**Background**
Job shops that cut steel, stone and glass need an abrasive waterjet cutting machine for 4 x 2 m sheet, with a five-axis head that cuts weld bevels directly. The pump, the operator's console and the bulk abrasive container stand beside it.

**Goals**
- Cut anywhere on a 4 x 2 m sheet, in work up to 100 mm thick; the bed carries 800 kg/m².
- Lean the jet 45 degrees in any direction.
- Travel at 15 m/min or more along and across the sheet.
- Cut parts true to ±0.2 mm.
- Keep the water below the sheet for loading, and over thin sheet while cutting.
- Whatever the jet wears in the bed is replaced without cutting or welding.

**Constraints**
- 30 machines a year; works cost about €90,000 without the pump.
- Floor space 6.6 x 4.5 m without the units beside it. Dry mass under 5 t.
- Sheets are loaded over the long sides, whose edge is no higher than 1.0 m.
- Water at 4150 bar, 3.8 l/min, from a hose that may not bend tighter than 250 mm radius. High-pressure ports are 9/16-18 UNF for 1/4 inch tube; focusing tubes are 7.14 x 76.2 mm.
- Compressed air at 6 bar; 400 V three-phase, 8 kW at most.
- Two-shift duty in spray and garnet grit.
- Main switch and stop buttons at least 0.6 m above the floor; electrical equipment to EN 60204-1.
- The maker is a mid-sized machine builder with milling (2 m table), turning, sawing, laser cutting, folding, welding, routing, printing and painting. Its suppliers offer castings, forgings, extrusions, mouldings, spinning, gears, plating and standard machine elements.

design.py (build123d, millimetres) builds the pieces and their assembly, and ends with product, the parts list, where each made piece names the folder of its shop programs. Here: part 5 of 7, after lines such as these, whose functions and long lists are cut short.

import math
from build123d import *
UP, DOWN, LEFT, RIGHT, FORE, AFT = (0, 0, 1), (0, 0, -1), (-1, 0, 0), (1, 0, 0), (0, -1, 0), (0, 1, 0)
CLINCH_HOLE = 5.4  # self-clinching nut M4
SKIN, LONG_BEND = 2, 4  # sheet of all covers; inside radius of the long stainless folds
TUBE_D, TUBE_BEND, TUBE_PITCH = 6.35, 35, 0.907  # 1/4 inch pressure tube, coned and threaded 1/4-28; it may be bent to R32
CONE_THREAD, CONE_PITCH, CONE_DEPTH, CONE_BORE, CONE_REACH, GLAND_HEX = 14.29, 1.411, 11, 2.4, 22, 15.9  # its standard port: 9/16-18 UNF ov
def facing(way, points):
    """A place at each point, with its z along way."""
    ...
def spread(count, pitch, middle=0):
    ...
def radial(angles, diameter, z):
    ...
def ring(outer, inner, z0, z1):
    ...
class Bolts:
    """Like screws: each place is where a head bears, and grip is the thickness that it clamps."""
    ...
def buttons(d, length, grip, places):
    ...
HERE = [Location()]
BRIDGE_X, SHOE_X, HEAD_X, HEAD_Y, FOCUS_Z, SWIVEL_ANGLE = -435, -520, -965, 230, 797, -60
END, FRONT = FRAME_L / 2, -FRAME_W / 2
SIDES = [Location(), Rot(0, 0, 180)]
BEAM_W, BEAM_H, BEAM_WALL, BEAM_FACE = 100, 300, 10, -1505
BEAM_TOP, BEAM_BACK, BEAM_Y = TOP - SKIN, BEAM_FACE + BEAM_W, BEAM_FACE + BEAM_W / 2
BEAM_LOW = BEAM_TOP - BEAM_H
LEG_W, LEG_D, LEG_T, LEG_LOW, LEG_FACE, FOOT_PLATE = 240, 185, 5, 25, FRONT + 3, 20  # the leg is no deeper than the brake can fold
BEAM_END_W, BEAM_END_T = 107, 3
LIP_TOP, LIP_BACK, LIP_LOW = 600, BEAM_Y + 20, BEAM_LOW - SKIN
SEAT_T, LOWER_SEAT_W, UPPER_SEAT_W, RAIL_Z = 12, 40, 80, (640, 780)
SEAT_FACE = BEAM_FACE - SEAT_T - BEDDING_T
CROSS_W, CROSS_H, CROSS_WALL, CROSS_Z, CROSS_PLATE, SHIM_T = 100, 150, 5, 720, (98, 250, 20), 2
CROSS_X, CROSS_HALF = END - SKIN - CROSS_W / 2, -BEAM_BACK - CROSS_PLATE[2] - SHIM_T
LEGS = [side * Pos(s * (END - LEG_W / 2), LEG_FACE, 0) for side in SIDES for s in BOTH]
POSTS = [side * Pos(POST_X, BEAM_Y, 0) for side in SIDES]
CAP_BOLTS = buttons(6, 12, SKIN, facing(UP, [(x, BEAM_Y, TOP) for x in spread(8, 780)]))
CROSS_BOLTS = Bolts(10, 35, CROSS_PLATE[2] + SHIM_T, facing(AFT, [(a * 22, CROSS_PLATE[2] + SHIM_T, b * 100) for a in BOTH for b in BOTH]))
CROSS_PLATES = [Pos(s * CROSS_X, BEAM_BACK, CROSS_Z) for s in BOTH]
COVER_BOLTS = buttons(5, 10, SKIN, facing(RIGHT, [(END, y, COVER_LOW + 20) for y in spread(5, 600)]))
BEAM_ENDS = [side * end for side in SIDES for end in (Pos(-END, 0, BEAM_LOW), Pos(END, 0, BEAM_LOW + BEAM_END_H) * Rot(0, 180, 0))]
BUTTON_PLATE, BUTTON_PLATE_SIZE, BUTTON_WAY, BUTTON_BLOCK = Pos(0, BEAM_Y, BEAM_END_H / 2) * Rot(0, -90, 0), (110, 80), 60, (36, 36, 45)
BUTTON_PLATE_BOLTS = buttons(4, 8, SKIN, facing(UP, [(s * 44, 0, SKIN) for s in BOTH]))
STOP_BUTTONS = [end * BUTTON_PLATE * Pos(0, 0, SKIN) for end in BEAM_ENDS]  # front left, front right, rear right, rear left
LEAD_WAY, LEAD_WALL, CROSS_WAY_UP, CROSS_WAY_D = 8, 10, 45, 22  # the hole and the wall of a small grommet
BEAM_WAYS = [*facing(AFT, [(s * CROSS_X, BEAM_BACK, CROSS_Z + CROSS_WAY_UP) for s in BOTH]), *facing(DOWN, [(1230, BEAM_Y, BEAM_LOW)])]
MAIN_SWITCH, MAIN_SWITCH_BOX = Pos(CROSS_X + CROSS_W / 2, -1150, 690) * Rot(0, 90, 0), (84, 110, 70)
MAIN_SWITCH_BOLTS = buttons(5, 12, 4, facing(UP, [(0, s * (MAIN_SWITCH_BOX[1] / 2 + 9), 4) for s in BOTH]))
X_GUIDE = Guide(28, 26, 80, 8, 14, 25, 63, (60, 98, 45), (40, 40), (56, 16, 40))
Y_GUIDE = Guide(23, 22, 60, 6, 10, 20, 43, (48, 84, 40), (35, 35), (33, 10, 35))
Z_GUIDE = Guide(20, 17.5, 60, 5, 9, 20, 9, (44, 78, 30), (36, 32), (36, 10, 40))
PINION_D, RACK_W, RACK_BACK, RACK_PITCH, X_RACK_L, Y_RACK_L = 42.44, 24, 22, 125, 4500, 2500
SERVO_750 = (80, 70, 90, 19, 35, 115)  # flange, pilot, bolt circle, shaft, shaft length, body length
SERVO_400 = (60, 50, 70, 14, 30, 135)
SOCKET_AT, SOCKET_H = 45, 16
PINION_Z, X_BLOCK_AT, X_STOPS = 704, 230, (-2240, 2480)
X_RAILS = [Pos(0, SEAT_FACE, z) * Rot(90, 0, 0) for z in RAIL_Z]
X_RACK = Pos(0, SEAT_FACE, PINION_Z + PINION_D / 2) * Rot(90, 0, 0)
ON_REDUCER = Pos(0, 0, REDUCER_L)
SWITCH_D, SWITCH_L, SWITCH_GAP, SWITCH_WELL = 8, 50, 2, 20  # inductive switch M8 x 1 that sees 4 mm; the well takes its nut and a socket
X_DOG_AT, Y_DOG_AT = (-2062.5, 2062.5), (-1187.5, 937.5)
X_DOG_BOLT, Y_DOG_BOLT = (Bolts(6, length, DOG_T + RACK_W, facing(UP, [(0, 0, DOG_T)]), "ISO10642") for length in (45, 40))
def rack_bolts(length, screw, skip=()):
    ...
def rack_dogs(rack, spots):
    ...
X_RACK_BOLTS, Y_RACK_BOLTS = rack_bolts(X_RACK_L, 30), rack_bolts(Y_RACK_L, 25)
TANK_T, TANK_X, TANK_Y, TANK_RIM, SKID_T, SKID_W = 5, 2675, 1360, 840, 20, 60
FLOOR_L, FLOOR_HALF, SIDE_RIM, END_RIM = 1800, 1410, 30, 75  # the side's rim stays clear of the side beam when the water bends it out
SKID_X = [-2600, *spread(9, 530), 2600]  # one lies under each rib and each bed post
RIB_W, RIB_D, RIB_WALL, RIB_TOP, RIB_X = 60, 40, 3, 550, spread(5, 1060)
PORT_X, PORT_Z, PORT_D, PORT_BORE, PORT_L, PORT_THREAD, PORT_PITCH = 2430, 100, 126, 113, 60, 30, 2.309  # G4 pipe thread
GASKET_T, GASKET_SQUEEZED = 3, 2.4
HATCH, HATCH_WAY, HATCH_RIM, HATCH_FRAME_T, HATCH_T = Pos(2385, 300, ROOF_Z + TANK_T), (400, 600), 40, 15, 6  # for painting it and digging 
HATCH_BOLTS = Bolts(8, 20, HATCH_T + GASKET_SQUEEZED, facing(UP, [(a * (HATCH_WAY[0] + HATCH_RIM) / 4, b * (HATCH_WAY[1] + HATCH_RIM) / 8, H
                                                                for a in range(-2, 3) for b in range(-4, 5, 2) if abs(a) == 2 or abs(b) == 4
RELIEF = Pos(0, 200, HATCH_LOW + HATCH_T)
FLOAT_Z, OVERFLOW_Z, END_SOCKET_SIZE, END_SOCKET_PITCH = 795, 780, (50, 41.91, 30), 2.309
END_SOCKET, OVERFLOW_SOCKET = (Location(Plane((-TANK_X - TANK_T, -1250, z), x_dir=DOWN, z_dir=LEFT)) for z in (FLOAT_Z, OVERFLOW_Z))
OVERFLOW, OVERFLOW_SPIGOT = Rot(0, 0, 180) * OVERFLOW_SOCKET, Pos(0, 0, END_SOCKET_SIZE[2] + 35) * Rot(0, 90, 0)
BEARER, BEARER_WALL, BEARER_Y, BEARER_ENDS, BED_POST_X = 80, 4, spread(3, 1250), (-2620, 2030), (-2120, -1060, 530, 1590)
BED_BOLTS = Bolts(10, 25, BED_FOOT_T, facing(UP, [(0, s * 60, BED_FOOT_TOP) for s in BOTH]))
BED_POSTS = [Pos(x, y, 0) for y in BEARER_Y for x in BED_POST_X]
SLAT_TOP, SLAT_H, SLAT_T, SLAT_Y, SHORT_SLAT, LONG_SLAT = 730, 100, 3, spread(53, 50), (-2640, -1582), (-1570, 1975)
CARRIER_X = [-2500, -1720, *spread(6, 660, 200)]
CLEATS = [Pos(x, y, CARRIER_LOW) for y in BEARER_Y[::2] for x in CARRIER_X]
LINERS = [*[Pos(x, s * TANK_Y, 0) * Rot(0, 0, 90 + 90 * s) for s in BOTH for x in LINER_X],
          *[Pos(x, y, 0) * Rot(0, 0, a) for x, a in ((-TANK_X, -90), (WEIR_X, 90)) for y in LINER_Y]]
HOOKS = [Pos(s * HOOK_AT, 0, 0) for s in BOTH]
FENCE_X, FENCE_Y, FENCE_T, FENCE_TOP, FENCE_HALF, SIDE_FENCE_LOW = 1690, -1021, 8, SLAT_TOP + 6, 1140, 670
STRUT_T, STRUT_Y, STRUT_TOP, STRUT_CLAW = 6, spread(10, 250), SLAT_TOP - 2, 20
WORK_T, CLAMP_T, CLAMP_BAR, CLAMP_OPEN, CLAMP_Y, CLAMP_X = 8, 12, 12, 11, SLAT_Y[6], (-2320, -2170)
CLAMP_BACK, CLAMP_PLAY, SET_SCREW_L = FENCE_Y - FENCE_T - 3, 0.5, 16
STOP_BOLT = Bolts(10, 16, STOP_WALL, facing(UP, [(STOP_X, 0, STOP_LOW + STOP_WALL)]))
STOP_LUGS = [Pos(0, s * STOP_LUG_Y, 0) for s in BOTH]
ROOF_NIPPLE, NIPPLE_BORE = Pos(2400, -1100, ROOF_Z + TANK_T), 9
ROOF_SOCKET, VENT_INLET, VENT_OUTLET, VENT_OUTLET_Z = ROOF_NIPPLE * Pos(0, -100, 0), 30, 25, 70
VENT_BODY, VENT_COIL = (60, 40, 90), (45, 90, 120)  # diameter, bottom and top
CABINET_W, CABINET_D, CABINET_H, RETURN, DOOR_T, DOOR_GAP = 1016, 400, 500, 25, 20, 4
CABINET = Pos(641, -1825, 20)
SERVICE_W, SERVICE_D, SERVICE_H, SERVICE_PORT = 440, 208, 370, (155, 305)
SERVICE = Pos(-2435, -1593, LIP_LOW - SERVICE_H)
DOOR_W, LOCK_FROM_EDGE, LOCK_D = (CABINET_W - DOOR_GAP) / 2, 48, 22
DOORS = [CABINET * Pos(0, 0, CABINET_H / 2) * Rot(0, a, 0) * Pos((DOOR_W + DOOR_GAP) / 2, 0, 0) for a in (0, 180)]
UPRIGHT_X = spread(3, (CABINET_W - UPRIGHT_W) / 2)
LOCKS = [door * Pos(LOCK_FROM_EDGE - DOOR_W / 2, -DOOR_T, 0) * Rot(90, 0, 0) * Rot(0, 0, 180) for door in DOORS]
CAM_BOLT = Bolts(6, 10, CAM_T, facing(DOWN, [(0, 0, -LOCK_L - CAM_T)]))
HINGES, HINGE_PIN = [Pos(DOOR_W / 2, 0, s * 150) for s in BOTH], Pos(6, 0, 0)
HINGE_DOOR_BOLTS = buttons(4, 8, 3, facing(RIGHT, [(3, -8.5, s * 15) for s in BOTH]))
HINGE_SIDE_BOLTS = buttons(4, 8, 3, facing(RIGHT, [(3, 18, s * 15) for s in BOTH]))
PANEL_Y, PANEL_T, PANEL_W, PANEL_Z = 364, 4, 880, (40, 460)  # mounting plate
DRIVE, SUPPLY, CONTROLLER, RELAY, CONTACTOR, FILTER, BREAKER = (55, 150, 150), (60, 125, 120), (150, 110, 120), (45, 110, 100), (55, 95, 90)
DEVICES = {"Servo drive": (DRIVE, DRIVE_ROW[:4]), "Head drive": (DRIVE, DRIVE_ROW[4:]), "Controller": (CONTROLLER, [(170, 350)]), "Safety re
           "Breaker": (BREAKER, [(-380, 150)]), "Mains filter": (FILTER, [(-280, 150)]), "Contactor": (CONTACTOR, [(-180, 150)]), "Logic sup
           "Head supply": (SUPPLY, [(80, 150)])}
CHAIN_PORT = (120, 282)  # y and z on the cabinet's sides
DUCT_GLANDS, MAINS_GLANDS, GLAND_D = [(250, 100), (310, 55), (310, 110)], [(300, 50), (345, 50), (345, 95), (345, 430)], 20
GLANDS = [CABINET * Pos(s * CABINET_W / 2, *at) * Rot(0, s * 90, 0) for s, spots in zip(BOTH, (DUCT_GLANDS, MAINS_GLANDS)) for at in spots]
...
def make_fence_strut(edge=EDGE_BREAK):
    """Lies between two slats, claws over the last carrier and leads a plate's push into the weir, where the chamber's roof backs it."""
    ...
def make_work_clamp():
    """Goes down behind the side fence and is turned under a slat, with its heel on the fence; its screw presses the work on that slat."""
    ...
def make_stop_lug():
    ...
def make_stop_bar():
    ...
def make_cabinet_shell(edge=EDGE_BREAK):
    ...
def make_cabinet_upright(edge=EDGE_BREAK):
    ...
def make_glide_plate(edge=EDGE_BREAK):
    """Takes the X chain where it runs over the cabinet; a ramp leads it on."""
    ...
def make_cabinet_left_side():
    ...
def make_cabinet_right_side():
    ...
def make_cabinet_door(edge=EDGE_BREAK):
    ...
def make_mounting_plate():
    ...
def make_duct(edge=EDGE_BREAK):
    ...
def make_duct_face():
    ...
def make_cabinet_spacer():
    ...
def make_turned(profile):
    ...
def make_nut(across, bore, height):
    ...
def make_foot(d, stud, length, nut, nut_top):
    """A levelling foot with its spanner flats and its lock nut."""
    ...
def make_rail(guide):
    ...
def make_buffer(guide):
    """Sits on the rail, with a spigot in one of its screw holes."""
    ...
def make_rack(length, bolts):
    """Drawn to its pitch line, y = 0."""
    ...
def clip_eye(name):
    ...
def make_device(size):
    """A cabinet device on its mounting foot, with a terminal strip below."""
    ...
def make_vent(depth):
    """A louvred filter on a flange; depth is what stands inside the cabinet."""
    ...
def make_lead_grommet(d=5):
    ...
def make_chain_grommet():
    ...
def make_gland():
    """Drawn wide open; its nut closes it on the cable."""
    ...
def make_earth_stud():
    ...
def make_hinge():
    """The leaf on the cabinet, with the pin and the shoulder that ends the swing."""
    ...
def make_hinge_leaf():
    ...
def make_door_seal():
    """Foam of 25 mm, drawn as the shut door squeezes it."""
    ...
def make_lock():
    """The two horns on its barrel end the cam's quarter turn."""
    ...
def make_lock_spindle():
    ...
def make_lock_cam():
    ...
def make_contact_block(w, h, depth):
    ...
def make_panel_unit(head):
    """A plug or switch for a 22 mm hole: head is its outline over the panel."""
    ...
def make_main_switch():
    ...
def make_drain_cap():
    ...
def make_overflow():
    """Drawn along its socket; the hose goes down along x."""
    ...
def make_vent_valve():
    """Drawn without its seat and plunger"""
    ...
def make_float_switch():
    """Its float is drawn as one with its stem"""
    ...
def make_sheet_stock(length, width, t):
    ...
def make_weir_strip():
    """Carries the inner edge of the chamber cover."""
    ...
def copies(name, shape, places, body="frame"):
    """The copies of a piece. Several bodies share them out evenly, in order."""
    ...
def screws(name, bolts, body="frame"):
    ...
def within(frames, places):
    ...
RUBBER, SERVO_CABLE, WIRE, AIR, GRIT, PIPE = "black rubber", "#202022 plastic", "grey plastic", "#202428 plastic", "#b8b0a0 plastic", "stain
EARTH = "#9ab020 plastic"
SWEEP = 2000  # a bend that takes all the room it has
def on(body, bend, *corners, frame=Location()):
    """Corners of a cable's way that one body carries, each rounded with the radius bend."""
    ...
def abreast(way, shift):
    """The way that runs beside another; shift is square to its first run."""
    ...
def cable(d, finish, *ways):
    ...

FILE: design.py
def wiring():
    """Cables and hoses."""

    def terminal(name, k=0, x=0):
        (_, d, h), spots = DEVICES[name]
        return CABINET.position + Vector(spots[k][0] + x, PANEL_Y - d - 10, spots[k][1] - h / 2 + 19)

    def drive(k, x=0):
        return terminal("Servo drive", k, x) if k < 4 else terminal("Head drive", k - 4, x)

    def link(d, a, b, y, finish=WIRE):
        """From one terminal to another, in front of the devices."""
        return cable(d, finish, on("frame", 3 * d, a, (a.X, y, a.Z), (b.X, y, b.Z), b))

    def socket(frame, servo, out=0):
        return (frame * Pos(0, servo[0] / 2 + SOCKET_H + out, servo[5] - SOCKET_AT)).position

    def along(body, bend, frame, *heights):
        return on(body, bend, *[(0, 0, z) for z in heights], frame=frame)

    def lug(body, k, angle):
        """Away from an earth stud."""
        return on(body, 18, (6, 0, 5), (40, 0, 9), frame=EARTH_STUDS[k] * Rot(0, 0, angle))

    # Ways that many share: the X chain, the way over the bridge's end and the Y chain
    x_loop, y_loop, wall = X_LOOP.position, (BRIDGE * Y_LOOP).position, CABINET.position.X - CABINET_W / 2
    x_bend, y_bend, chain_y = X_CHAIN[2] - X_CHAIN[1] / 2, Y_CHAIN[2] - Y_CHAIN[1] / 2, x_loop.Y
    x_low, x_high, y_low, y_high = x_loop.Z - x_bend, x_loop.Z + x_bend, y_loop.Z - y_bend, y_loop.Z + y_bend
    riser, tray_x, tray_z, base_y = SHOE_X + X_DRIVER_WAY, SHOE_X + TRAY_WAY[0], TRAY_WAY[1], HEAD_Y + BASE_CABLE_WAY[1]
    to_bridge = [*on("frame", x_bend, (0, chain_y, x_low), (x_loop.X - x_bend, chain_y, x_low)), *on("bridge", x_bend, (x_loop.X - x_bend, chain_y, x_high)),
                 *on("bridge", 40, (riser, chain_y, x_high), (riser, chain_y, 630), (tray_x, chain_y, 630), (tray_x, chain_y, 760))]
    to_tray = on("bridge", 45, (tray_x, chain_y, tray_z), (tray_x, -1520, tray_z), (y_loop.X, -1520, tray_z), (y_loop.X, -1520, y_low), (y_loop.X, -1400, y_low))
    to_carriage = [*on("bridge", y_bend, (y_loop.X, y_loop.Y + y_bend, y_low)), *on("carriage", y_bend, (y_loop.X, y_loop.Y + y_bend, y_high)),
                   *on("carriage", 40, (y_loop.X, base_y, y_high), (y_loop.X, base_y, BASE_TOP))]
    inner = (to_tray, to_carriage)

    def lane(name, *more):
        return abreast(to_bridge + [corner for way in more for corner in way], (0, *LANES[name][:2]))

    def fed(name, start, *more):
        """From a terminal through the chain port into its lane."""
        y = chain_y + LANES[name][0]
        return on("frame", 36, start, (start.X, y, start.Z), (wall + 30, y, x_low)) + lane(name, *more)

    def hose(name, floor_y, *more):
        """Under the cabinet and up through the tray's slot into its lane."""
        y, x = chain_y + LANES[name][0], HOSE_SLOT_X
        return on("frame", 40, (1250, floor_y, 7), (x - 50, floor_y, 7), (x - 50, floor_y - 70, 7), (x - 35, y, 170), (x, y, 240), (x, y, x_low)) + lane(name, *more)

    def on_floor(k, start=1200):
        """Along the tank's right end and round to the cabinet."""
        x, y, z = 2655 + 15 * k, -1440 - 15 * k, 8
        return on("frame", 60, (x, start, z), (x, y, z)) + on("frame", SWEEP, (2250, y, z), (2000, y - 90, z), (1500, y - 70, z))

    service = {name: SERVICE.position + Vector(x, SERVICE_D - SKIN - size[1] - 10, (SERVICE_H - size[2]) / 2 + 19) for name, (size, x) in SERVICE_UNITS.items()}
    outlet = SERVICE.position + Vector(SERVICE_W / 2, *SERVICE_PORT)

    def from_service(name, unit, x):
        """From a unit out through the service box's port."""
        dy, dz, d = SERVICE_LINES[name]
        start, y, z = service[unit] + Vector(x, 0, 0), outlet.Y + dy, outlet.Z + dz
        front = start.Y - 3 * d - 2
        return on("frame", 3 * d, start, (start.X, front, start.Z), (start.X, front, z), (outlet.X - 40, y, z), (outlet.X + 200, y, z))

    def past_post(name, unit, x):
        way = from_service(name, unit, x)
        last = way[-1][2]
        return way + on("frame", 30, last + Vector(200, -70, 0), (HOSE_SLOT_X - 40, last.Y - 70, last.Z))

    def serviced(name, unit, x, *more):
        """From the service box down into its lane."""
        across, up, _ = LANES[name]
        return past_post(name, unit, x) + on("frame", 30, *[(HOSE_SLOT_X - 10 - up, chain_y + across, z) for z in (450, x_low + up)]) + lane(name, *more)

    def on_ribs(name, unit, x, y, end):
        """From the service box along the tops of the tank's ribs."""
        z = RIB_TOP + SERVICE_LINES[name][2] / 2
        return from_service(name, unit, x) + on("frame", 40, (RIB_X[1] - 200, y, z), (end, y, z))

    def above(way, z):
        """Straight on up from where a way ends."""
        return way + on("carriage", 40, (way[-1][2].X, way[-1][2].Y, z))

    def to_rear(name, z):
        """Through the bridge beam."""
        last = lane(name)[-1][2]
        return on("bridge", 40, (last.X, last.Y, z), (BRIDGE_X, last.Y, z), (BRIDGE_X, -chain_y + 20, z))

    def through_cheek(side, name, inside, outside):
        """Outward through the grommet of the front or the rear cheek."""
        x, y, d = CHEEK_LINES[side][name]
        return on("carriage", 3 * d + 1, (x, y, -inside), (x, y, outside), frame=CARRIAGE * CHEEK_PORTS[side])

    def through_clip(name, bend, *heights):
        return along("ram", bend, SLIDE * CLIPS[name][2] * clip_eye(name), *heights)

    def at_head(body, bend, *corners):
        return on(body, bend, *corners, frame=SWIVEL)

    def under_hub(x, y, bend, z):
        """Down through the bore sleeve, beside the nipple; all in it turns with it."""
        return at_head("swivel", bend, (x, y, C_FACE - FOCUS_Z + SLEEVE_L), (x, y, z))

    def on_ring(angle, z):
        return radial([angle], RING_D, z)[0].position

    def to_board(side, name, bend, x, y):
        """In through a grommet of the board's box, and down on a plug."""
        port = CARRIAGE * BOX * BOX_PORTS[side] * Pos(*BOX_LINES[side][name][:2], 0)
        plug = (CARRIAGE * BOARD * Pos(x, y, 12)).position
        return along("carriage", bend, port, bend + 3, -BOX_WALL - 2)[:1 + (abs(plug.Y - port.position.Y) > 1)] + on("carriage", bend, (plug.X, plug.Y, port.position.Z), plug)

    def button(k, y=0):
        """From the back of a stop button into its beam."""
        (x, beam_y, z), inward = (STOP_BUTTONS[k] * Pos(0, 0, -8 - BUTTON_BLOCK[2])).position, y * math.copysign(1, -STOP_BUTTONS[k].position.Y)
        return on("frame", 15, (x, beam_y + inward, z), (x - math.copysign(35, x), beam_y + inward, z))

    def across(a, b):
        """From one stop button through a cross beam to the next."""
        def rise(k):
            x, y, _ = button(k, 10)[-1][2]
            return button(k, 10) + on("frame", 15, *[(at, y, CROSS_Z + CROSS_WAY_UP) for at in (x, math.copysign(CROSS_X, x))])
        return cable(5, RUBBER, rise(a), rise(b)[::-1])

    def in_beam(k):
        x, y, _ = button(k, -10)[-1][2]
        return button(k, -10) + on("frame", 15, (x - math.copysign(80, x), 1.01 * y, BEAM_LOW + BEAM_WALL + 2.5))

    def port(frame, body="ram", out=45):
        """A pressure tube comes straight out of its cone."""
        return along(body, TUBE_BEND, frame, -CONE_DEPTH, out)

    front, rear = (shoe * X_DRIVE * ON_REDUCER for shoe in SHOES)
    greasers = [shoe * X_BRUSH for shoe in SHOES]
    y_servo, z_servo, x_switch = CARRIAGE * Y_DRIVE * ON_REDUCER, SLIDE * Z_MOTOR, SHOES[0] * X_SWITCH
    plug, island, distributor = (CARRIAGE * HEAD_SOCKET).position, (CARRIAGE * VALVE_ISLAND).position, (CARRIAGE * DISTRIBUTOR * Pos(0, -10, 30)).position
    elbow, mast, hopper = BRIDGE * TRAY_ELBOW, CARRIAGE * MAST_ELBOW, HEAD_X + HOPPER_X
    fan = (CABINET * Pos(CABINET_W / 2 - 45, 0, 0) * VENTS[0] * Pos(0, 46, 0)).position
    service_gland, earth_gland, exhaust_gland, mains_gland, control_gland, pump_gland, stop_gland = GLANDS
    mains_in, mains_out = ((MAIN_SWITCH * Pos(MAIN_SWITCH_BOX[0] / 2, y, MAIN_SWITCH_BOX[2] / 2)).position for y in (25, -25))
    nipple, a_port, beam_way, float_switch = ROOF_NIPPLE.position, JOINTS[1] * A_PORT, BEAM_WAYS[2].position, END_SOCKET.position
    vent = ROOF_SOCKET.position + Vector(VENT_COIL[0] / 2, 0, sum(VENT_COIL[1:]) / 2)
    hose_loop, hose_bend, tube_x = HOSE_LOOP.position, HOSE_CHAIN[2] - HOSE_CHAIN[1] / 2, elbow.position.X + CONE_REACH
    whip_foot = port(elbow * ELBOW_PORTS[1], "bridge")
    whip_start, whip_rise = whip_foot[-1][2], Vector(0, -250, 290)
    whip_way = on("bridge", SWEEP, whip_start + whip_rise, (60, -1480, 1620)) + on("carriage", 1500, (-70, -1500, 2340))
    hose_low, hose_high, inlet = hose_loop.Z - hose_bend, hose_loop.Z + hose_bend, SLIDE * C_SWIVEL * SWIVEL_INLET
    coil_top = COIL_LOW + COIL_TURNS * COIL_PITCH - FOCUS_Z
    coil = [(COIL_R * a, COIL_R * b, coil_top - k * COIL_PITCH / 4) for k, (a, b) in enumerate([(-1, -1), (1, -1), (1, 1), (-1, 1)] * COIL_TURNS)][:-1]
    lubricator, level_valve, air_unit = service["Lubricator"], service["Level valve"], service["Air service unit"]

    return [
        # Mains, in the order in which it flows
        cable(14, RUBBER, on("frame", 100, MAINS_PLUG.position, MAINS_PLUG.position - Vector(0, 100, 0), (3300, mains_in.Y, 8), (mains_in.X, mains_in.Y, 8), mains_in)),
        cable(14, RUBBER, on("frame", 60, mains_out, (mains_out.X, mains_out.Y, 8)), on_floor(3, mains_out.Y), along("frame", 60, mains_gland, 120, -90),
              on("frame", 45, (1020, -1785, 70), (terminal("Breaker").X - 15, -1785, 70), terminal("Breaker", x=-15) - Vector(0, 120, 0), terminal("Breaker", x=-15))),
        link(10, terminal("Breaker", x=15), terminal("Mains filter", x=-18), -1600), link(10, terminal("Mains filter"), terminal("Contactor", x=-12), -1610),
        link(6, terminal("Mains filter", x=18), terminal("Logic supply", x=-15), -1660), link(6, terminal("Contactor", x=14), terminal("Head supply", x=-15), -1630),
        link(8, terminal("Contactor"), drive(0, -17), -1655), *[link(6, drive(k, 17), drive(k + 1, -17), -1645) for k in (0, 1, 2, 4)],
        link(6, terminal("Head supply", x=15), drive(4, -17), -1645),
        # Earth: from the mains cable to the mounting plate, and on to both doors; sleeved wires go on to the frame and the tank
        cable(5, EARTH, lug("frame", 0, -45), along("frame", 18, mains_gland, -60)),
        cable(5, EARTH, lug("frame", 0, 90), on("frame", 30, (1060, -1700, 300), (1070, -1770, 110)), on("right door", 30, (1061, -1800, 170)), lug("right door", 3, 90)[::-1]),
        cable(5, EARTH, lug("frame", 0, -90), on("frame", 30, (940, -1760, 45), (330, -1760, 45), (212, -1770, 110)), on("left door", 30, (221, -1800, 170)),
              lug("left door", 4, -90)[::-1]),
        cable(6, RUBBER, lug("frame", 0, -135), on("frame", 30, (900, -1500, 60)), along("frame", 20, earth_gland, -60, 60), on("frame", 20, (73, -1415, 75), (-20, -1425, 120)),
              lug("frame", 1, 90)[::-1]),
        cable(6, RUBBER, lug("frame", 1, 180), on("frame", 18, (-70, -1430, 230)), lug("frame", 2, 135)[::-1]),
        # Control
        link(4, terminal("Logic supply"), terminal("Controller", x=45), -1620), link(4, terminal("Logic supply", x=15), terminal("Safety relay", x=-13), -1610),
        link(4, terminal("Safety relay", x=5), terminal("Contactor", x=20), -1675), link(4, terminal("Safety relay", x=-7), terminal("Controller", x=52), -1600),
        link(4, terminal("Controller", x=-60), drive(5, 8), -1645), link(4, terminal("Safety relay"), drive(5, 17), -1652),
        *[link(4, drive(k, 9), drive(k + 1, -9), -1652) for k in range(5)],
        cable(4, WIRE, on("frame", 15, terminal("Logic supply", x=-22), terminal("Logic supply", x=-22) - Vector(0, 50, 0), fan - Vector(60, 30, 0), fan - Vector(30, 0, 0), fan)),
        cable(10, RUBBER, on("frame", 150, (2470, 2000, 8), (2670, 1455, 8)), on_floor(1), along("frame", 40, control_gland, 120, -220),
              on("frame", 30, (terminal("Controller").X + 62, -1660, 70), terminal("Controller", x=62) - Vector(0, 79, 0), terminal("Controller", x=62))),
        cable(8, RUBBER, past_post("cable", "Lubricator", -30), on("frame", 24, (80, -1415, 400), (80, -1415, service_gland.position.Z)), along("frame", 24, service_gland, 53, -40),
              on("frame", 24, (200, -1700, 50), (terminal("Controller").X + 30, -1700, 50), terminal("Controller", x=30) - Vector(0, 119, 0), terminal("Controller", x=30))),
        link(4, lubricator - Vector(42, 0, 0), level_valve + Vector(15, 0, 0), -1560),
        cable(5, RUBBER, from_service("float", "Level valve", -17), on("frame", 15, (-1930, -1434, 465), (-1930, -1375, 465), (-1930, -1375, RIB_TOP + 3)),
              on("frame", 30, (-2775, -1375, RIB_TOP + 3), (-2775, float_switch.Y, RIB_TOP + 3)), along("frame", 30, END_SOCKET, 95, END_SOCKET_SIZE[2] + 10)),
        cable(5, RUBBER, from_service("vent", "Lubricator", -22),
              on("frame", 15, (RIB_X[1] - 200, -1369, RIB_TOP + 14), (2765, -1369, RIB_TOP + 14), (2765, vent.Y, RIB_TOP + 14), (2765, vent.Y, TANK_RIM + 6)),
              on("frame", 60, (2600, vent.Y, TANK_RIM + 6), vent + Vector(60, 0, 0), vent)),
        # Emergency stop: the four buttons in a row, and the relay's contacts to the pump and to the air's exhaust valve; the "safe" line takes them to the valve board
        cable(5, RUBBER, on("frame", 15, terminal("Safety relay", x=15), terminal("Safety relay", x=15) - Vector(0, 30, 0), (1100, -1611, 450)), along("frame", 20, stop_gland, -49, 45),
              on("frame", 20, (beam_way.X, beam_way.Y, 470), beam_way + Vector(0, 0, 35), (1400, -1480, BEAM_LOW + BEAM_WALL + 2.5)), in_beam(1)[::-1]),
        across(1, 2), cable(5, RUBBER, in_beam(2), in_beam(3)[::-1]), across(3, 0),
        cable(8, RUBBER, on("frame", 150, (2400, 2000, 8), (2655, 1440, 8)), on_floor(0), along("frame", 40, pump_gland, 120, -70),
              on("frame", 24, (1079, -1640, 250), terminal("Safety relay", x=10) - Vector(0, 59, 0), terminal("Safety relay", x=10))),
        cable(5, RUBBER, past_post("exhaust", "Air service unit", 30), on("frame", 15, (92, -1415, 380), (92, -1415, exhaust_gland.position.Z)), along("frame", 15, exhaust_gland, 41, -30),
              on("frame", 15, (170, -1730, 220), (terminal("Safety relay").X - 18, -1730, 220), terminal("Safety relay", x=-18) - Vector(0, 149, 0), terminal("Safety relay", x=-18))),
        # Bridge
        cable(10, SERVO_CABLE, fed("front servo", drive(0)), on("bridge", 35, (tray_x, chain_y + LANES["front servo"][0], 850), socket(front, SERVO_750, 88), socket(front, SERVO_750))),
        cable(10, SERVO_CABLE, fed("rear servo", drive(1)), to_rear("rear servo", BRIDGE_MID), on("bridge", 35, socket(rear, SERVO_750, 100), socket(rear, SERVO_750))),
        cable(4, RUBBER, fed("switch", terminal("Controller", x=-45)), on("bridge", 15, *[(x, chain_y + LANES["switch"][0], 790) for x in (tray_x, x_switch.position.X)]),
              along("bridge", 15, x_switch, 110, SWITCH_L)),
        # Carriage
        cable(10, SERVO_CABLE, above(fed("Y servo", drive(2), *inner), socket(y_servo, SERVO_750).Z), on("carriage", 30, socket(y_servo, SERVO_750, 50), socket(y_servo, SERVO_750))),
        cable(12, SERVO_CABLE, above(fed("head", drive(4), *inner), plug.Z + 40), on("carriage", 40, plug + Vector(0, 110, 40), plug + Vector(0, 60, 0), plug)),
        link(6, drive(5), drive(4, 4), -1665),
        cable(8, WIRE, above(fed("signals", terminal("Controller", x=-15), *inner), 1310), on("carriage", 24, (-352, 220, 1310)), to_board(0, "signals", 24, -47, 0)),
        cable(5, WIRE, above(fed("safe", terminal("Safety relay", x=-3), *inner), 1275), on("carriage", 15, (-105, 260, 1275), (-343, 220, 1275)), to_board(0, "safe", 15, -36, 0)),
        cable(4, RUBBER, along("carriage", 15, CARRIAGE * Y_SWITCH, SWITCH_L, 93), to_board(0, "Y switch", 12, -34.5, 27)),
        cable(4, RUBBER, along("carriage", 15, SLIDE * Z_SWITCH, SWITCH_L, 400), on("carriage", 15, (-365, 170, 1400), (-365, 170, 1217)), to_board(0, "Z switch", 12, -34.5, -27)),
        cable(4, RUBBER, to_board(1, "pilot", 12, 47, 16)[::-1], on("carriage", 15, (-150, 228, 1290), (-188, 130, 1290)), through_cheek(0, "pilot", 62, 20),
              on("carriage", 15, island + Vector(80, -20, CHEEK_LINES[0]["pilot"][1]))),
        cable(4, RUBBER, to_board(1, "feeder", 12, 47, -16)[::-1], on("carriage", 15, plug + Vector(-30, 70, 10), plug + Vector(0, 40, 10), plug + Vector(0, 0, 10))),
        # Ram and head; hanging loops take the stroke of Z, and one conduit holds the cables of C, A and the feeder
        cable(10, SERVO_CABLE, above(fed("Z servo", drive(3), *inner), 1345), through_cheek(1, "Z servo", 50, 78), on("carriage", 60, (-552, 470, 1205)),
              on("ram", 60, (-730, 470, 1205), (-730, 470, socket(z_servo, SERVO_400).Z), socket(z_servo, SERVO_400, 12), socket(z_servo, SERVO_400))),
        cable(20, RUBBER, on("carriage", 90, plug + Vector(0, -28, 50), (plug.X, 40, 1370)), on("carriage", SWEEP, (-560, 12, 1335), (-790, 25, 1490)),
              through_clip("Conduit clip", 600, -130, -10), through_clip("Conduit clip", 60, 140), on("ram", 60, (-975, 185, 1860)),
              on("ram", 300, (0, CONDUIT_Y, 430), (0, CONDUIT_Y, C_CAP_TOP), frame=JOINTS[0])),
        cable(4, RUBBER, on("ram", 12, (-915, 146, 1880), (-897, 135, 1777), (-897, 157, 1777))),
        cable(5, RUBBER, on("ram", 15, (-3, CONDUIT_Y, C_CAP_TOP), (-3, CONDUIT_Y, 107), (-40, -20, 107), (-30, LEAD_HOLE[1], 107), (*LEAD_HOLE[:2], 107), (*LEAD_HOLE[:2], 78),
                            frame=JOINTS[0])),
        cable(5, RUBBER, on("ram", 15, (3, CONDUIT_Y, C_CAP_TOP), (3, CONDUIT_Y, 128), on_ring(-85, 128), frame=JOINTS[0])),
        cable(5, RUBBER, on("swivel", 15, (5.5, 5.5, RING_Z[1]), frame=OUTPUTS[0]), under_hub(4.4, 4.4, 15, HUB_Z[0] - 15), along("swivel", 15, a_port, 55, -22),
              on("swivel", 15, (*LEAD_HOLE[:2], A_CAP_PORT), (*LEAD_HOLE[:2], 78), frame=JOINTS[1])),
        *[cable(2.5, WIRE, on(body, 8, (30, 13, 94), (26, 27, 96), (3, 27, 96), frame=joint)) for body, joint in zip(("ram", "swivel"), JOINTS)],
        # Air at 6 bar: from the shop to the service unit, and on to the level valve, the abrasive sender and the jet valve
        cable(12, AIR, on_ribs("supply", "Air service unit", -40, -1386, 2800), on("frame", 100, (2800, -1000, 6), (2800, 1150, 6), (2810, 1300, 24), (2950, 1380, 6), (2950, 2000, 6))),
        link(10, air_unit + Vector(42, 0, 0), level_valve - Vector(8, 0, 0), -1530, AIR),
        cable(10, AIR, on_ribs("level", "Level valve", 5, -1373, 2775),
              on("frame", 40, (2775, nipple.Y, RIB_TOP + 5), (2775, nipple.Y, TANK_RIM + 12), (nipple.X, nipple.Y, TANK_RIM + 12), nipple + Vector(0, 0, 10))),
        cable(8, AIR, on_ribs("sender", "Air service unit", 15, -1398, 2815), on("frame", 60, (2815, -1000, 4), (2815, 1150, 4), (3010, 1280, 4)),
              on("frame", 60, (-405, -7, DRUM_FLOOR / 2), (-44, -7, DRUM_FLOOR / 2), frame=DRUM)),
        cable(6, AIR, above(serviced("air", "Air service unit", -15, *inner), 1290), on("carriage", 20, (-200, 115, 1310)), through_cheek(0, "air", 50, 22),
              on("carriage", 20, island + Vector(80, -22, CHEEK_LINES[0]["air"][1]))),
        cable(4, AIR, on("carriage", 30, island + Vector(65, -12, 38), island + Vector(65, -12, 150)), on("ram", SWEEP, (-830, 45, 1380), (-960, 90, 1500), (-935, 125, 1730)),
              on("ram", 30, (-945, 135, 1830)), along("ram", 30, JOINTS[0] * AIR_WAY, 380), on("ram", 12, (*tuple(AIR_WAY.position)[:2], 128), on_ring(225, 128), frame=JOINTS[0])),
        cable(4, AIR, on("swivel", 12, (-5.8, 5.8, RING_Z[1]), frame=OUTPUTS[0]), under_hub(-4.4, 4.4, 12, HUB_Z[0] - 13), at_head("swivel", 40, (-210, 40, 335), (-210, 110, 270)),
              at_head("tilt", 30, (-20, 110, 270), (0, 105, AIR_PORT_Z), (0, ACTUATOR_D / 2, AIR_PORT_Z))),
        cable(6, AIR, along("frame", 20, DRUM * DRUM_SOCKETS[0], DRUM_SOCKET[2] + 20, 70), on("frame", 80, (2980, 1400, 850), (3050, 1480, 300)), on("frame", 20, (-440, -150, 42), frame=DRUM)),
        # Grease for the three racks and the ball nut; the guide blocks carry their own
        cable(4, AIR, serviced("front grease", "Lubricator", 15), on("bridge", 15, *[(x, chain_y + LANES["front grease"][0], 810) for x in (tray_x - 7, greasers[0].position.X)]),
              along("bridge", 15, greasers[0], -135, 0)),
        cable(4, AIR, serviced("rear grease", "Lubricator", 30), to_rear("rear grease", BRIDGE_MID + 14), along("bridge", 15, greasers[1], -165, 0)),
        cable(4, AIR, above(serviced("grease", "Lubricator", 0, *inner), 1300), on("carriage", 15, (-200, 105, 1336)), through_cheek(0, "grease", 35, 16),
              on("carriage", 15, distributor + Vector(20, 0, 50), distributor + Vector(20, 0, 0))),
        cable(4, AIR, on("carriage", 15, distributor, distributor + Vector(0, 0, 50)), through_cheek(0, "rack grease", 50, 16)[::-1],
              along("carriage", 15, CARRIAGE * Y_BRUSH, -90, 0)),
        cable(4, AIR, on("carriage", 15, distributor - Vector(20, 0, 0), distributor + Vector(-20, 0, 50)), through_cheek(0, "nut grease", 60, 16)[::-1],
              on("carriage", 15, (MOUNT_X[1] + 60, *NUT_GREASE), (SCREW_X + 2, *NUT_GREASE), (SCREW_X + 2, NUT_GREASE[0], NUT_BRACKET_Z[1] + 10), frame=SLIDE)),
        # Abrasive
        cable(12, RUBBER, on("frame", 40, (-45, 4, DRUM_FLOOR / 2), (-420, 4, DRUM_FLOOR / 2), (-520, -400, 8), (-825, -400, 8), frame=DRUM), on_floor(2),
              above(hose("abrasive", -1560, *inner), 1365), on("carriage", 40, (-400, 320, 1385)), through_cheek(1, "abrasive", 66, 103), on("carriage", 60, (-567, 495, 1190)),
              on("ram", 60, (-760, 495, 1190), (-760, 495, 1500)), through_clip("Hose clip", 100, 100, -90),
              on("ram", 36, (-830, 295, 2235), (hopper, HEAD_Y, 2235), (hopper, HEAD_Y, HOPPER_Z[1] - 10))),
        cable(6, GRIT, on("ram", 100, (hopper, HEAD_Y, FEEDER_Z[0]), (hopper, HEAD_Y, 1620)), at_head("ram", 30, (-COIL_R, 60, coil_top + 80), (-COIL_R, 60, coil_top + 4)),
              at_head("ram", COIL_R, *coil), at_head("swivel", 18, (-36, 36, COIL_LOW - FOCUS_Z + 2), (-36, -2.2, COIL_LOW - FOCUS_Z), (-5.9, -2.2, COIL_LOW - FOCUS_Z - 30)),
              under_hub(-5.9, -2.2, 18, HUB_Z[0] - 18), at_head("swivel", 40, (-210, -40, 330), (-210, -110, 260)), at_head("tilt", 60, (-10, -95, 240), (66, -70, 110)),
              at_head("tilt", 20, (66, 0, INLET_Z), (BODY_R + 6, 0, INLET_Z))),
        # Water at 4150 bar: hose from the pump through its own chain, then steel tube over the bridge, a whip to the mast, a sprung loop to the ram and on through the swivels
        cable(HOSE_D, RUBBER, on("frame", 2 * HOSE_BEND, (1500, 2100, HOSE_D / 2), (1050, hose_loop.Y, HOSE_D / 2), (300, hose_loop.Y, hose_low)),
              on("frame", hose_bend, (hose_loop.X - hose_bend, hose_loop.Y, hose_low)), on("bridge", hose_bend, (hose_loop.X - hose_bend, hose_loop.Y, hose_high)),
              along("bridge", 0, SHOES[0] * UNION * UNION_PORTS[0], 9)),
        cable(TUBE_D, PIPE, port(SHOES[0] * UNION * UNION_PORTS[1], "bridge"),
              on("bridge", 60, (tray_x, hose_loop.Y, hose_high), (tray_x, hose_loop.Y, tray_z), (tray_x, 1520, tray_z)),
              on("bridge", TUBE_BEND, (tube_x, 1520, tray_z), (tube_x, 1520, TUBE_Z)), port(elbow * ELBOW_PORTS[0], "bridge")[::-1]),
        cable(TUBE_D, PIPE, whip_foot, whip_way, port(mast * ELBOW_PORTS[1], "carriage", 50)[::-1]),
        # The whip's burst sleeve, from gland to gland; a steel rope, drawn without its loops, ties each end to the elbow
        cable(11, RUBBER, along("bridge", TUBE_BEND, elbow * ELBOW_PORTS[1], 10, 45), whip_way, along("carriage", TUBE_BEND, mast * ELBOW_PORTS[1], 50, 10)),
        *[cable(3, PIPE, on(body, 9, (0, -14, 0), (0, -5, 22), frame=end * ELBOW_PORTS[1])) for body, end in (("bridge", elbow), ("carriage", mast))],
        cable(TUBE_D, PIPE, port(mast * ELBOW_PORTS[0], "carriage"), on("carriage", TUBE_BEND, (-24, 62, 2250), (-24, 145, 2150)),
              on("carriage", 90, (10, 145, 1290), (10, 400, 1290)), on("carriage", SWEEP, (10, 400, 1950)), on("ram", SWEEP, (-650, 420, 1950)),
              through_clip("Tube clip", 120, 175), through_clip("Tube clip", 50, -240), on("ram", 50, (-100, 110, 1530), frame=SLIDE), port(inlet, out=78)[::-1]),
        cable(TUBE_D, PIPE, port(SWIVEL * C_ELBOW * HEAD_ELBOW_PORTS[1], "swivel"), port(JOINTS[1] * A_SWIVEL * SWIVEL_INLET, "swivel", 37.6)[::-1]),
        cable(TUBE_D, PIPE, port(TILT * A_ELBOW * HEAD_ELBOW_PORTS[1], "tilt", 85 - CONE_REACH), port(SWIVEL * WATER_PORT, "tilt", 85 - VALVE_HALF)[::-1]),
        # The overflow's hose falls to the floor drain
        cable(38, RUBBER, along("frame", 120, OVERFLOW * OVERFLOW_SPIGOT, 65, 345), on("frame", 200, (3000, 1330, 200), (3000, 1800, 19), (3000, 2000, 19))),
    ]


if __name__ == "__main__":
    DRIVES = [*within(SHOES, [X_DRIVE]), CARRIAGE * Y_DRIVE]
    DRIVE_BODIES, PINIONS, ROTORS = ["bridge", "bridge", "carriage"], ["front pinion", "rear pinion", "Y pinion"], ["front rotor", "rear rotor", "Y rotor"]
    CASES, LINKS, WAVES = ["ram", "swivel"], ["swivel", "tilt"], ["C rotor", "A rotor"]
    SCREW_AXIS, TANK_SIDES = SLIDE * Z_SCREW, [Location(), Rot(0, 0, 180)]
    X_BUFFERS = [Pos(x, s * SEAT_FACE, RAIL_Z[0]) * Rot(s * 90, 0, 0) * Rot(0, 0, a) for s in (1, -1) for x, a in zip(X_STOPS, (0, 180))]
    Y_BUFFERS = [BRIDGE * Y_RAILS[0] * Pos(y, 0, 0) * Rot(0, 0, a) for y, a in zip(Y_STOPS, (0, 180))]
    Z_BUFFERS = [SLIDE * Z_RAILS[1] * Pos(z, 0, 0) * Rot(0, 0, a) for z, a in zip(Z_STOPS, (0, 180))]
    X_RAIL_BOLTS = Bolts(8, X_GUIDE.screw, X_GUIDE.grip, [place for side, s in zip(SIDES, (1, -1)) for rail, skip in zip(X_RAILS, ([s * x for x in X_STOPS], ()))
        for place in X_GUIDE.bolts(skip).at(side * rail).places])
    Y_RAIL_BOLTS = Bolts(6, Y_GUIDE.screw, Y_GUIDE.grip, Y_GUIDE.bolts(Y_STOPS).at(Y_RAILS[0]).places + Y_GUIDE.bolts().at(Y_RAILS[1]).places)
    Z_RAIL_BOLTS = Bolts(5, Z_GUIDE.screw, Z_GUIDE.grip, Z_GUIDE.bolts().at(Z_RAILS[0]).places + Z_GUIDE.bolts(Z_STOPS).at(Z_RAILS[1]).places)
    END_PLATES = [SHOES[0], SHOES[0] * Pos(0, END_PLATE_T - 2 * SHOE_OUT, 0)]
    COVER_SIDES = within(SHOES, [Location(), Pos(-END_PLATE_W - SKIN, 0, 0)])

    BELLOWS_END, BELLOWS_Y = END - BEAM_END_W, (X_BELLOWS_Y[0], -X_BELLOWS_Y[1])
    PORTS = within(TANK_SIDES, facing(FORE, [(PORT_X, -TANK_Y - TANK_T, PORT_Z)]))
    DOOR_BODIES, LATCHES = ["right door", "left door"], ["right latch", "left latch"]
    COVER_PLUGS = within(SHOES, facing(FORE, [(0, BRIDGE_COVER_LINE[2][0], COVER_LOCK_Z)]))
    CROSS_ENDS = within(SIDES, [CROSS_PLATES[1], Rot(0, 0, 180) * CROSS_PLATES[0]])
    RACK_DOGS = rack_dogs(X_RACK, X_DOG_AT) + rack_dogs(BRIDGE * Y_RACK, Y_DOG_AT)
    LIMIT_SWITCHES, SWITCH_BODIES = [SHOES[0] * X_SWITCH, CARRIAGE * Y_SWITCH, SLIDE * Z_SWITCH], ["bridge", "carriage", "carriage"]
    SWITCH_NUT_AT = (X_SWITCH.position.Y - SHOE_OUT - SHOE_T / 2, BASE_TOP - Y_SWITCH.position.Z, MOUNT_X[1] - Z_WELL_DEPTH - Z_SWITCH.position.X)
    BUTTON_PLATES, END_SOCKETS, HATCH_UNITS = within(BEAM_ENDS, [BUTTON_PLATE]), [END_SOCKET, OVERFLOW], [HATCH * RELIEF * Pos(0, 0, SKIN - HATCH_T)]
    DUCT_PLUGS, BRUSHES = [CABINET * Pos(-CABINET_W / 2, 0, 0) * DUCT_PLUG], [*within(SHOES, [X_BRUSH]), CARRIAGE * Y_BRUSH]
    CLAMPS, CLAMP_SCREWS = [Pos(x, 0, 0) for x in CLAMP_X], ["left clamp", "right clamp"]
    SWIVELS, SPINDLES, HEAD_ELBOWS = [SLIDE * C_SWIVEL, JOINTS[1] * A_SWIVEL], [SWIVEL * Pos(0, 0, C_SWIVEL_Z - FOCUS_Z), JOINTS[1] * A_SWIVEL], [SWIVEL * C_ELBOW, TILT * A_ELBOW]
    PRESSURE_PORTS = {"bridge": [*within([SHOES[0] * UNION], UNION_PORTS), *within([BRIDGE * TRAY_ELBOW], ELBOW_PORTS)], "carriage": within([CARRIAGE * MAST_ELBOW], ELBOW_PORTS),
                      "ram": [SWIVELS[0] * SWIVEL_INLET], "swivel": [SPINDLES[0] * SPINDLE_PORT, *within(HEAD_ELBOWS[:1], HEAD_ELBOW_PORTS), SWIVELS[1] * SWIVEL_INLET],
                      "tilt": [SPINDLES[1] * SPINDLE_PORT, *within(HEAD_ELBOWS[1:], HEAD_ELBOW_PORTS), SWIVEL * WATER_PORT]}
    CABINET_VENTS = within([CABINET * Pos(CABINET_W / 2, 0, 0)], VENTS)
    CLINCH_NUT = make_turned([(4, -0.9), (CLINCH_HOLE + 0.04, -0.9), (CLINCH_HOLE + 0.04, 0), (7.9, 0), (7.9, 2), (4, 2)])
    DOOR_HINGES = within(DOORS, HINGES)
    UNDER_PANEL = Pos(0, 0, -SKIN - 5)
    DEVICE_AT = {name: [CABINET * Pos(x, PANEL_Y, z) for x, z in spots] for name, (_, spots) in DEVICES.items()}
    DEVICE_BOLTS = buttons(4, 8, 3, [p for name, (size, _) in DEVICES.items() for p in device_bolts(size).at(*DEVICE_AT[name]).places])
    UNIT_AT = {name: SERVICE * Pos(x, SERVICE_D - SKIN, SERVICE_H / 2) for name, (_, x) in SERVICE_UNITS.items()}
    UNIT_BOLTS = buttons(4, 8, 3, [p for name, (size, _) in SERVICE_UNITS.items() for p in device_bolts(size).at(UNIT_AT[name]).places])
    DRUM_BOTTOM, DRUM_TOP = (DRUM * Pos(0, 0, z) for z in (DRUM_FLOOR, DRUM_COLLAR[1] - DRUM_LID_T))
    HOPPER, INLET = SLIDE * Pos(HOPPER_X, 0, 0), SWIVEL * facing(RIGHT, [(BODY_R, 0, INLET_Z)])[0]
    JOINT_BEARINGS = within(JOINTS, [Pos(0, 0, z) for z in BEARING_AT])
    SET_SCREW = make_turned([(0, -SET_SCREW_L), (6, -SET_SCREW_L), (6, 0), (0, 0)])
    HOPPER_SET_SCREW = SLIDE * facing(LEFT, [(HOPPER_X - HOPPER_SPIGOT / 2 - 15.95, 0, FEEDER_Z[1] - 10)])[0]

    assembly = Compound(children=[
        *copies("Side beam", make_side_beam(), SIDES),  # Side beam
        *copies("Lower seat", make_lower_seat(), SIDES),  # Lower seat
        *copies("Upper seat", make_upper_seat(), SIDES),  # Upper seat
        *copies("Lower bedding", make_lower_bedding(), SIDES),  # Lower bedding
        *copies("Upper bedding", make_upper_bedding(), SIDES),  # Upper bedding
        *copies("Leg", make_leg(), LEGS),  # Leg
        *copies("Leg plate", make_leg_plate(), within(LEGS, [Pos(0, 0, LEG_LOW), Pos(0, 0, BEAM_LOW - FOOT_PLATE)])),  # Leg plate
        *copies("Beam end", make_beam_end(), BEAM_ENDS),  # Beam end
        *copies("Button plate", make_button_plate(), BUTTON_PLATES),  # Button plate
        *screws("Button plate screw", BUTTON_PLATE_BOLTS.at(*BUTTON_PLATES)),  # Button plate screw
        *copies("Beam grommet", make_lead_grommet(), [*BEAM_WAYS, *within(SIDES[1:], BEAM_WAYS[:2])]),  # Beam grommet
        *copies("Post", make_post(), POSTS),  # Post
        *copies("Post plate", make_post_plate(), POSTS),  # Post plate
        *copies("Leg foot", make_foot(150, 20, 80, (30, 10), LEG_LOW), within(LEGS, [Pos(0, LEG_D / 2, 0)])),  # Leg foot
        *copies("Post foot", make_foot(70, 20, 80, (30, 10), LEG_LOW), POSTS),  # Post foot
        *copies("Cross beam", make_cross_beam(), SIDES),  # Cross beam
        *copies("Cross plate", make_cross_plate(), CROSS_ENDS),  # Cross plate
        *copies("Cross shim", make_cross_shim(), CROSS_ENDS),  # Cross shim
        *screws("Cross beam screw", CROSS_BOLTS.at(*CROSS_PLATES).at(*SIDES)),  # Cross beam screw
        *copies("Right cap", make_right_cap(), SIDES),  # Right cap
        *copies("Left cap", make_left_cap(), SIDES),  # Left cap
        *screws("Cap screw", CAP_BOLTS.at(*SIDES)),  # Cap screw
        *copies("Lip", make_lip(), SIDES),  # Lip
        *screws("Lip screw", Bolts(8, 12, SKIN, LIP_BOLTS.places + REAR_LIP_BOLTS.at(SIDES[1]).places)),  # Lip screw
        *copies("End cover", make_end_cover(), SIDES[1:]),  # End cover
        *copies("Chamber cover", make_chamber_cover(), HERE),  # Chamber cover
        *screws("Cover screw", COVER_BOLTS.at(*SIDES)),  # Cover screw
        *copies("Skid", make_skid(), [Pos(x, 0, 0) for x in SKID_X]),  # Skid
        *copies("Tank floor", make_tank_floor(), [Pos(x, 0, 0) for x in spread(3, FLOOR_L)]),  # Tank floor
        *copies("Tank side", make_tank_side(), TANK_SIDES),  # Tank side
        *copies("Tank end", make_tank_end(), TANK_SIDES[:1]),  # Tank end
        *copies("Overflow end", make_overflow_end(), TANK_SIDES[1:]),  # Overflow end
        *copies("Weir", make_weir(), HERE),  # Weir
        *copies("Weir strip", make_weir_strip(), HERE),  # Weir strip
        *copies("Chamber roof", make_chamber_roof(), HERE),  # Chamber roof
        *copies("Roof nipple", make_turned([(NIPPLE_BORE, 0), (18, 0), (18, 30), (10, 30), (10, 10), (NIPPLE_BORE, 10)]), [ROOF_NIPPLE]),  # Roof nipple
        *copies("Hatch frame", make_hatch_frame(), [HATCH]),  # Hatch frame
        *copies("Hatch gasket", make_hatch_gasket(), [HATCH]),  # Hatch gasket
        *copies("Hatch", make_hatch(), [HATCH]),  # Hatch
        *screws("Hatch screw", HATCH_BOLTS.at(HATCH)),  # Hatch screw
        *copies("Relief valve", make_panel_unit([(36, 0), (36, 30), (28, 36)]), [HATCH * RELIEF]),  # Relief valve
        *copies("End socket", make_turned(ring(*END_SOCKET_SIZE[:2], 0, END_SOCKET_SIZE[2])), [*END_SOCKETS, ROOF_SOCKET]),  # End socket
        *copies("Float switch", make_float_switch(), END_SOCKETS[:1]),  # Float switch
        *copies("Overflow", make_overflow(), END_SOCKETS[1:]),  # Overflow
        *copies("Vent valve", make_vent_valve(), [ROOF_SOCKET]),  # Vent valve
        *copies("Liner hook", make_liner_hook(), within(LINERS, HOOKS)),  # Liner hook
        *copies("Liner", make_liner(), LINERS),  # Liner
        *copies("Tank rib", make_tank_rib(), within(TANK_SIDES, [Pos(x, 0, 0) for x in RIB_X])),  # Tank rib
        *copies("Drain port", make_turned(ring(PORT_D, PORT_BORE, 0, PORT_L)), PORTS),  # Drain port
        *copies("Drain gasket", make_turned(ring(PORT_D, PORT_BORE, PORT_L, PORT_L + GASKET_T)), PORTS),  # Drain gasket
        *copies("Drain cap", make_drain_cap(), PORTS),  # Drain cap
        *copies("Bed pad", make_bed_pad(), BED_POSTS),  # Bed pad
        *copies("Bed foot", make_bed_foot(), BED_POSTS),  # Bed foot
        *screws("Bed screw", BED_BOLTS.at(*BED_POSTS)),  # Bed screw
        *copies("Bed post", make_bed_post(), BED_POSTS),  # Bed post
        *copies("Bearer", make_bearer(), [Pos(0, y, 0) for y in BEARER_Y]),  # Bearer
        *copies("Carrier cleat", make_carrier_cleat(), CLEATS),  # Carrier cleat
        *copies("Bearer shield", make_bearer_shield(), HERE),  # Bearer shield
        *copies("Slat carrier", make_slat_carrier(), [Pos(x, 0, 0) for x in CARRIER_X]),  # Slat carrier
        *copies("Short slat", make_short_slat(), [Pos(0, y, 0) for y in SLAT_Y]),  # Short slat
        *copies("Long slat", make_long_slat(), [Pos(0, y, 0) for y in SLAT_Y]),  # Long slat
        *copies("Side fence", make_side_fence(), HERE),  # Side fence
        *copies("End fence", make_end_fence(), HERE),  # End fence
        *copies("Fence strut", make_fence_strut(), [Pos(0, y, 0) for y in STRUT_Y]),  # Fence strut
        *copies("Work clamp", make_work_clamp(), CLAMPS),  # Work clamp
        *copies("Clamp screw", SET_SCREW, within(CLAMPS, [Pos(0, CLAMP_Y, SLAT_TOP + WORK_T + SET_SCREW_L)]), CLAMP_SCREWS),  # Clamp screw
        *copies("Stop lug", make_stop_lug(), STOP_LUGS),  # Stop lug
        *copies("Stop bar", make_stop_bar(), HERE),  # Stop bar
        *screws("Stop bar screw", STOP_BOLT.at(*STOP_LUGS)),  # Stop bar screw
        *copies("Workpiece", make_sheet_stock(250, 490, WORK_T), [Pos(-2370, FENCE_Y, SLAT_TOP)]),  # Workpiece
        *copies("Blank", make_sheet_stock(260, 940, WORK_T), [Pos(-2635, FENCE_Y, SLAT_TOP)]),  # Blank
        *copies("Offcut", make_sheet_stock(175, 1370, WORK_T), [Pos(1800, FENCE_Y, SLAT_TOP)]),  # Offcut
        *copies("X rail", make_rail(X_GUIDE), within(SIDES, X_RAILS)),  # X rail
        *screws("X rail screw", X_RAIL_BOLTS),  # X rail screw
        *copies("X buffer", make_buffer(X_GUIDE), X_BUFFERS),  # X buffer
        *screws("X buffer screw", X_GUIDE.buffer_bolt().at(*X_BUFFERS)),  # X buffer screw
        *copies("X rack", make_rack(X_RACK_L, X_RACK_BOLTS), within(SIDES, [X_RACK])),  # X rack
        *screws("X rack screw", Bolts(6, 30, X_RACK_BOLTS.grip, rack_bolts(X_RACK_L, 30, X_DOG_AT).at(X_RACK).places + X_RACK_BOLTS.at(SIDES[1] * X_RACK).places)),  # X rack screw
        *copies("Rack dog", make_rack_dog(), RACK_DOGS, ["frame", "bridge"]),  # Rack dog
        *screws("X dog screw", X_DOG_BOLT.at(*RACK_DOGS[:2])),  # X dog screw
        *screws("Y dog screw", Y_DOG_BOLT.at(*RACK_DOGS[2:]), "bridge"),  # Y dog screw
        *copies("Cabinet shell", make_cabinet_shell(), [CABINET]),  # Cabinet shell
        *copies("Cabinet left side", make_cabinet_left_side(), [CABINET * Pos(-CABINET_W / 2, 0, 0)]),  # Cabinet left side
        *copies("Cabinet right side", make_cabinet_right_side(), [CABINET * Pos(CABINET_W / 2 - SKIN, 0, 0)]),  # Cabinet right side
        *copies("Cabinet upright", make_cabinet_upright(), [CABINET * Pos(x, 0, 0) for x in UPRIGHT_X]),  # Cabinet upright
        *copies("Glide plate", make_glide_plate(), [CABINET]),  # Glide plate
        *copies("Mounting plate", make_mounting_plate(), [CABINET]),  # Mounting plate
        *copies("Duct", make_duct(), [CABINET * Pos(-CABINET_W / 2, 0, 0)]),  # Duct
        *copies("Duct face", make_duct_face(), [CABINET * Pos(-CABINET_W / 2, 0, 0)]),  # Duct face
        *copies("Cabinet door", make_cabinet_door(), DOORS, DOOR_BODIES),  # Cabinet door
        *copies("Door seal", make_door_seal(), DOORS, DOOR_BODIES),  # Door seal
        *copies("Door hinge", make_hinge(), DOOR_HINGES),  # Door hinge
        *copies("Hinge leaf", make_hinge_leaf(), DOOR_HINGES, DOOR_BODIES),  # Hinge leaf
        *screws("Hinge door screw", HINGE_DOOR_BOLTS.at(*DOOR_HINGES), DOOR_BODIES),  # Hinge door screw
        *screws("Hinge side screw", HINGE_SIDE_BOLTS.at(*DOOR_HINGES)),  # Hinge side screw
        *copies("Door clinch nut", CLINCH_NUT, HINGE_DOOR_BOLTS.at(*DOOR_HINGES).clinch_nuts(), DOOR_BODIES),  # Door clinch nut
        *copies("Side clinch nut", CLINCH_NUT, HINGE_SIDE_BOLTS.at(*DOOR_HINGES[::-1]).clinch_nuts() + VENT_BOLTS.at(*CABINET_VENTS).clinch_nuts()),  # Side clinch nut
        *copies("Lock", make_lock(), LOCKS, DOOR_BODIES),  # Lock
        *copies("Lock spindle", make_lock_spindle(), LOCKS, LATCHES),  # Lock spindle
        *copies("Lock cam", make_lock_cam(), LOCKS, LATCHES),  # Lock cam
        *screws("Cam screw", CAM_BOLT.at(*LOCKS), LATCHES),  # Cam screw
        *copies("Cover plug", make_panel_unit([(32, 0), (32, 6), (26, 10)]), COVER_PLUGS, "bridge"),  # Cover plug
        *copies("Earth stud", make_earth_stud(), EARTH_STUDS, ["frame", "frame", "frame", *DOOR_BODIES]),  # Earth stud
        *copies("Main switch", make_main_switch(), [MAIN_SWITCH]),  # Main switch
        *screws("Main switch screw", MAIN_SWITCH_BOLTS.at(MAIN_SWITCH)),  # Main switch screw
        *copies("Duct plug", make_panel_unit([(32, 0), (32, 3), (26, 5)]), DUCT_PLUGS),  # Duct plug
        *copies("Stop button", make_panel_unit([(30, 0), (30, 16), (40, 16), (40, 26), (30, 30)]), STOP_BUTTONS),  # Stop button
        *copies("Panel nut", make_nut(27, LOCK_D, 5), within(LOCKS + COVER_PLUGS + STOP_BUTTONS + DUCT_PLUGS + HATCH_UNITS, [UNDER_PANEL]),
                [*DOOR_BODIES, "bridge", "bridge", *["frame"] * 6]),  # Panel nut
        *copies("Button block", make_contact_block(*BUTTON_BLOCK), STOP_BUTTONS),  # Button block
        *copies("Filter fan", make_vent(45), CABINET_VENTS[:1]),  # Filter fan
        *copies("Outlet filter", make_vent(12), CABINET_VENTS[1:]),  # Outlet filter
        *screws("Vent screw", VENT_BOLTS.at(*CABINET_VENTS)),  # Vent screw
        *copies("Chain grommet", make_chain_grommet(), [CABINET * Pos(-CABINET_W / 2, *CHAIN_PORT) * Rot(0, -90, 0)]),  # Chain grommet
        *copies("Cable gland", make_gland(), GLANDS),  # Cable gland
        *copies("Gland nut", make_nut(24, GLAND_D, 5), within(GLANDS, [UNDER_PANEL])),  # Gland nut
        *copies("Cabinet foot", make_foot(50, 8, 34, (13, 6.8), CABINET.position.Z), within([CABINET * Pos(0, 0, -CABINET.position.Z)], CABINET_FEET)),  # Cabinet foot
        *copies("Cabinet foot nut", make_nut(13, 8, 6.8), within([CABINET * Pos(0, 0, SKIN)], CABINET_FEET)),  # Cabinet foot nut
        *copies("Cabinet spacer", make_cabinet_spacer(), [Pos(p.position.X, BEAM_Y, LIP_LOW - SPACER_H) for p in CABINET_BOLTS.places]),  # Cabinet spacer
        *screws("Cabinet screw", CABINET_BOLTS),  # Cabinet screw
        *copies("Servo drive", make_device(DRIVE), DEVICE_AT["Servo drive"]),  # Servo drive
        *copies("Head drive", make_device(DRIVE), DEVICE_AT["Head drive"]),  # Head drive
        *copies("Breaker", make_device(BREAKER), DEVICE_AT["Breaker"]),  # Breaker
        *copies("Controller", make_device(CONTROLLER), DEVICE_AT["Controller"]),  # Controller
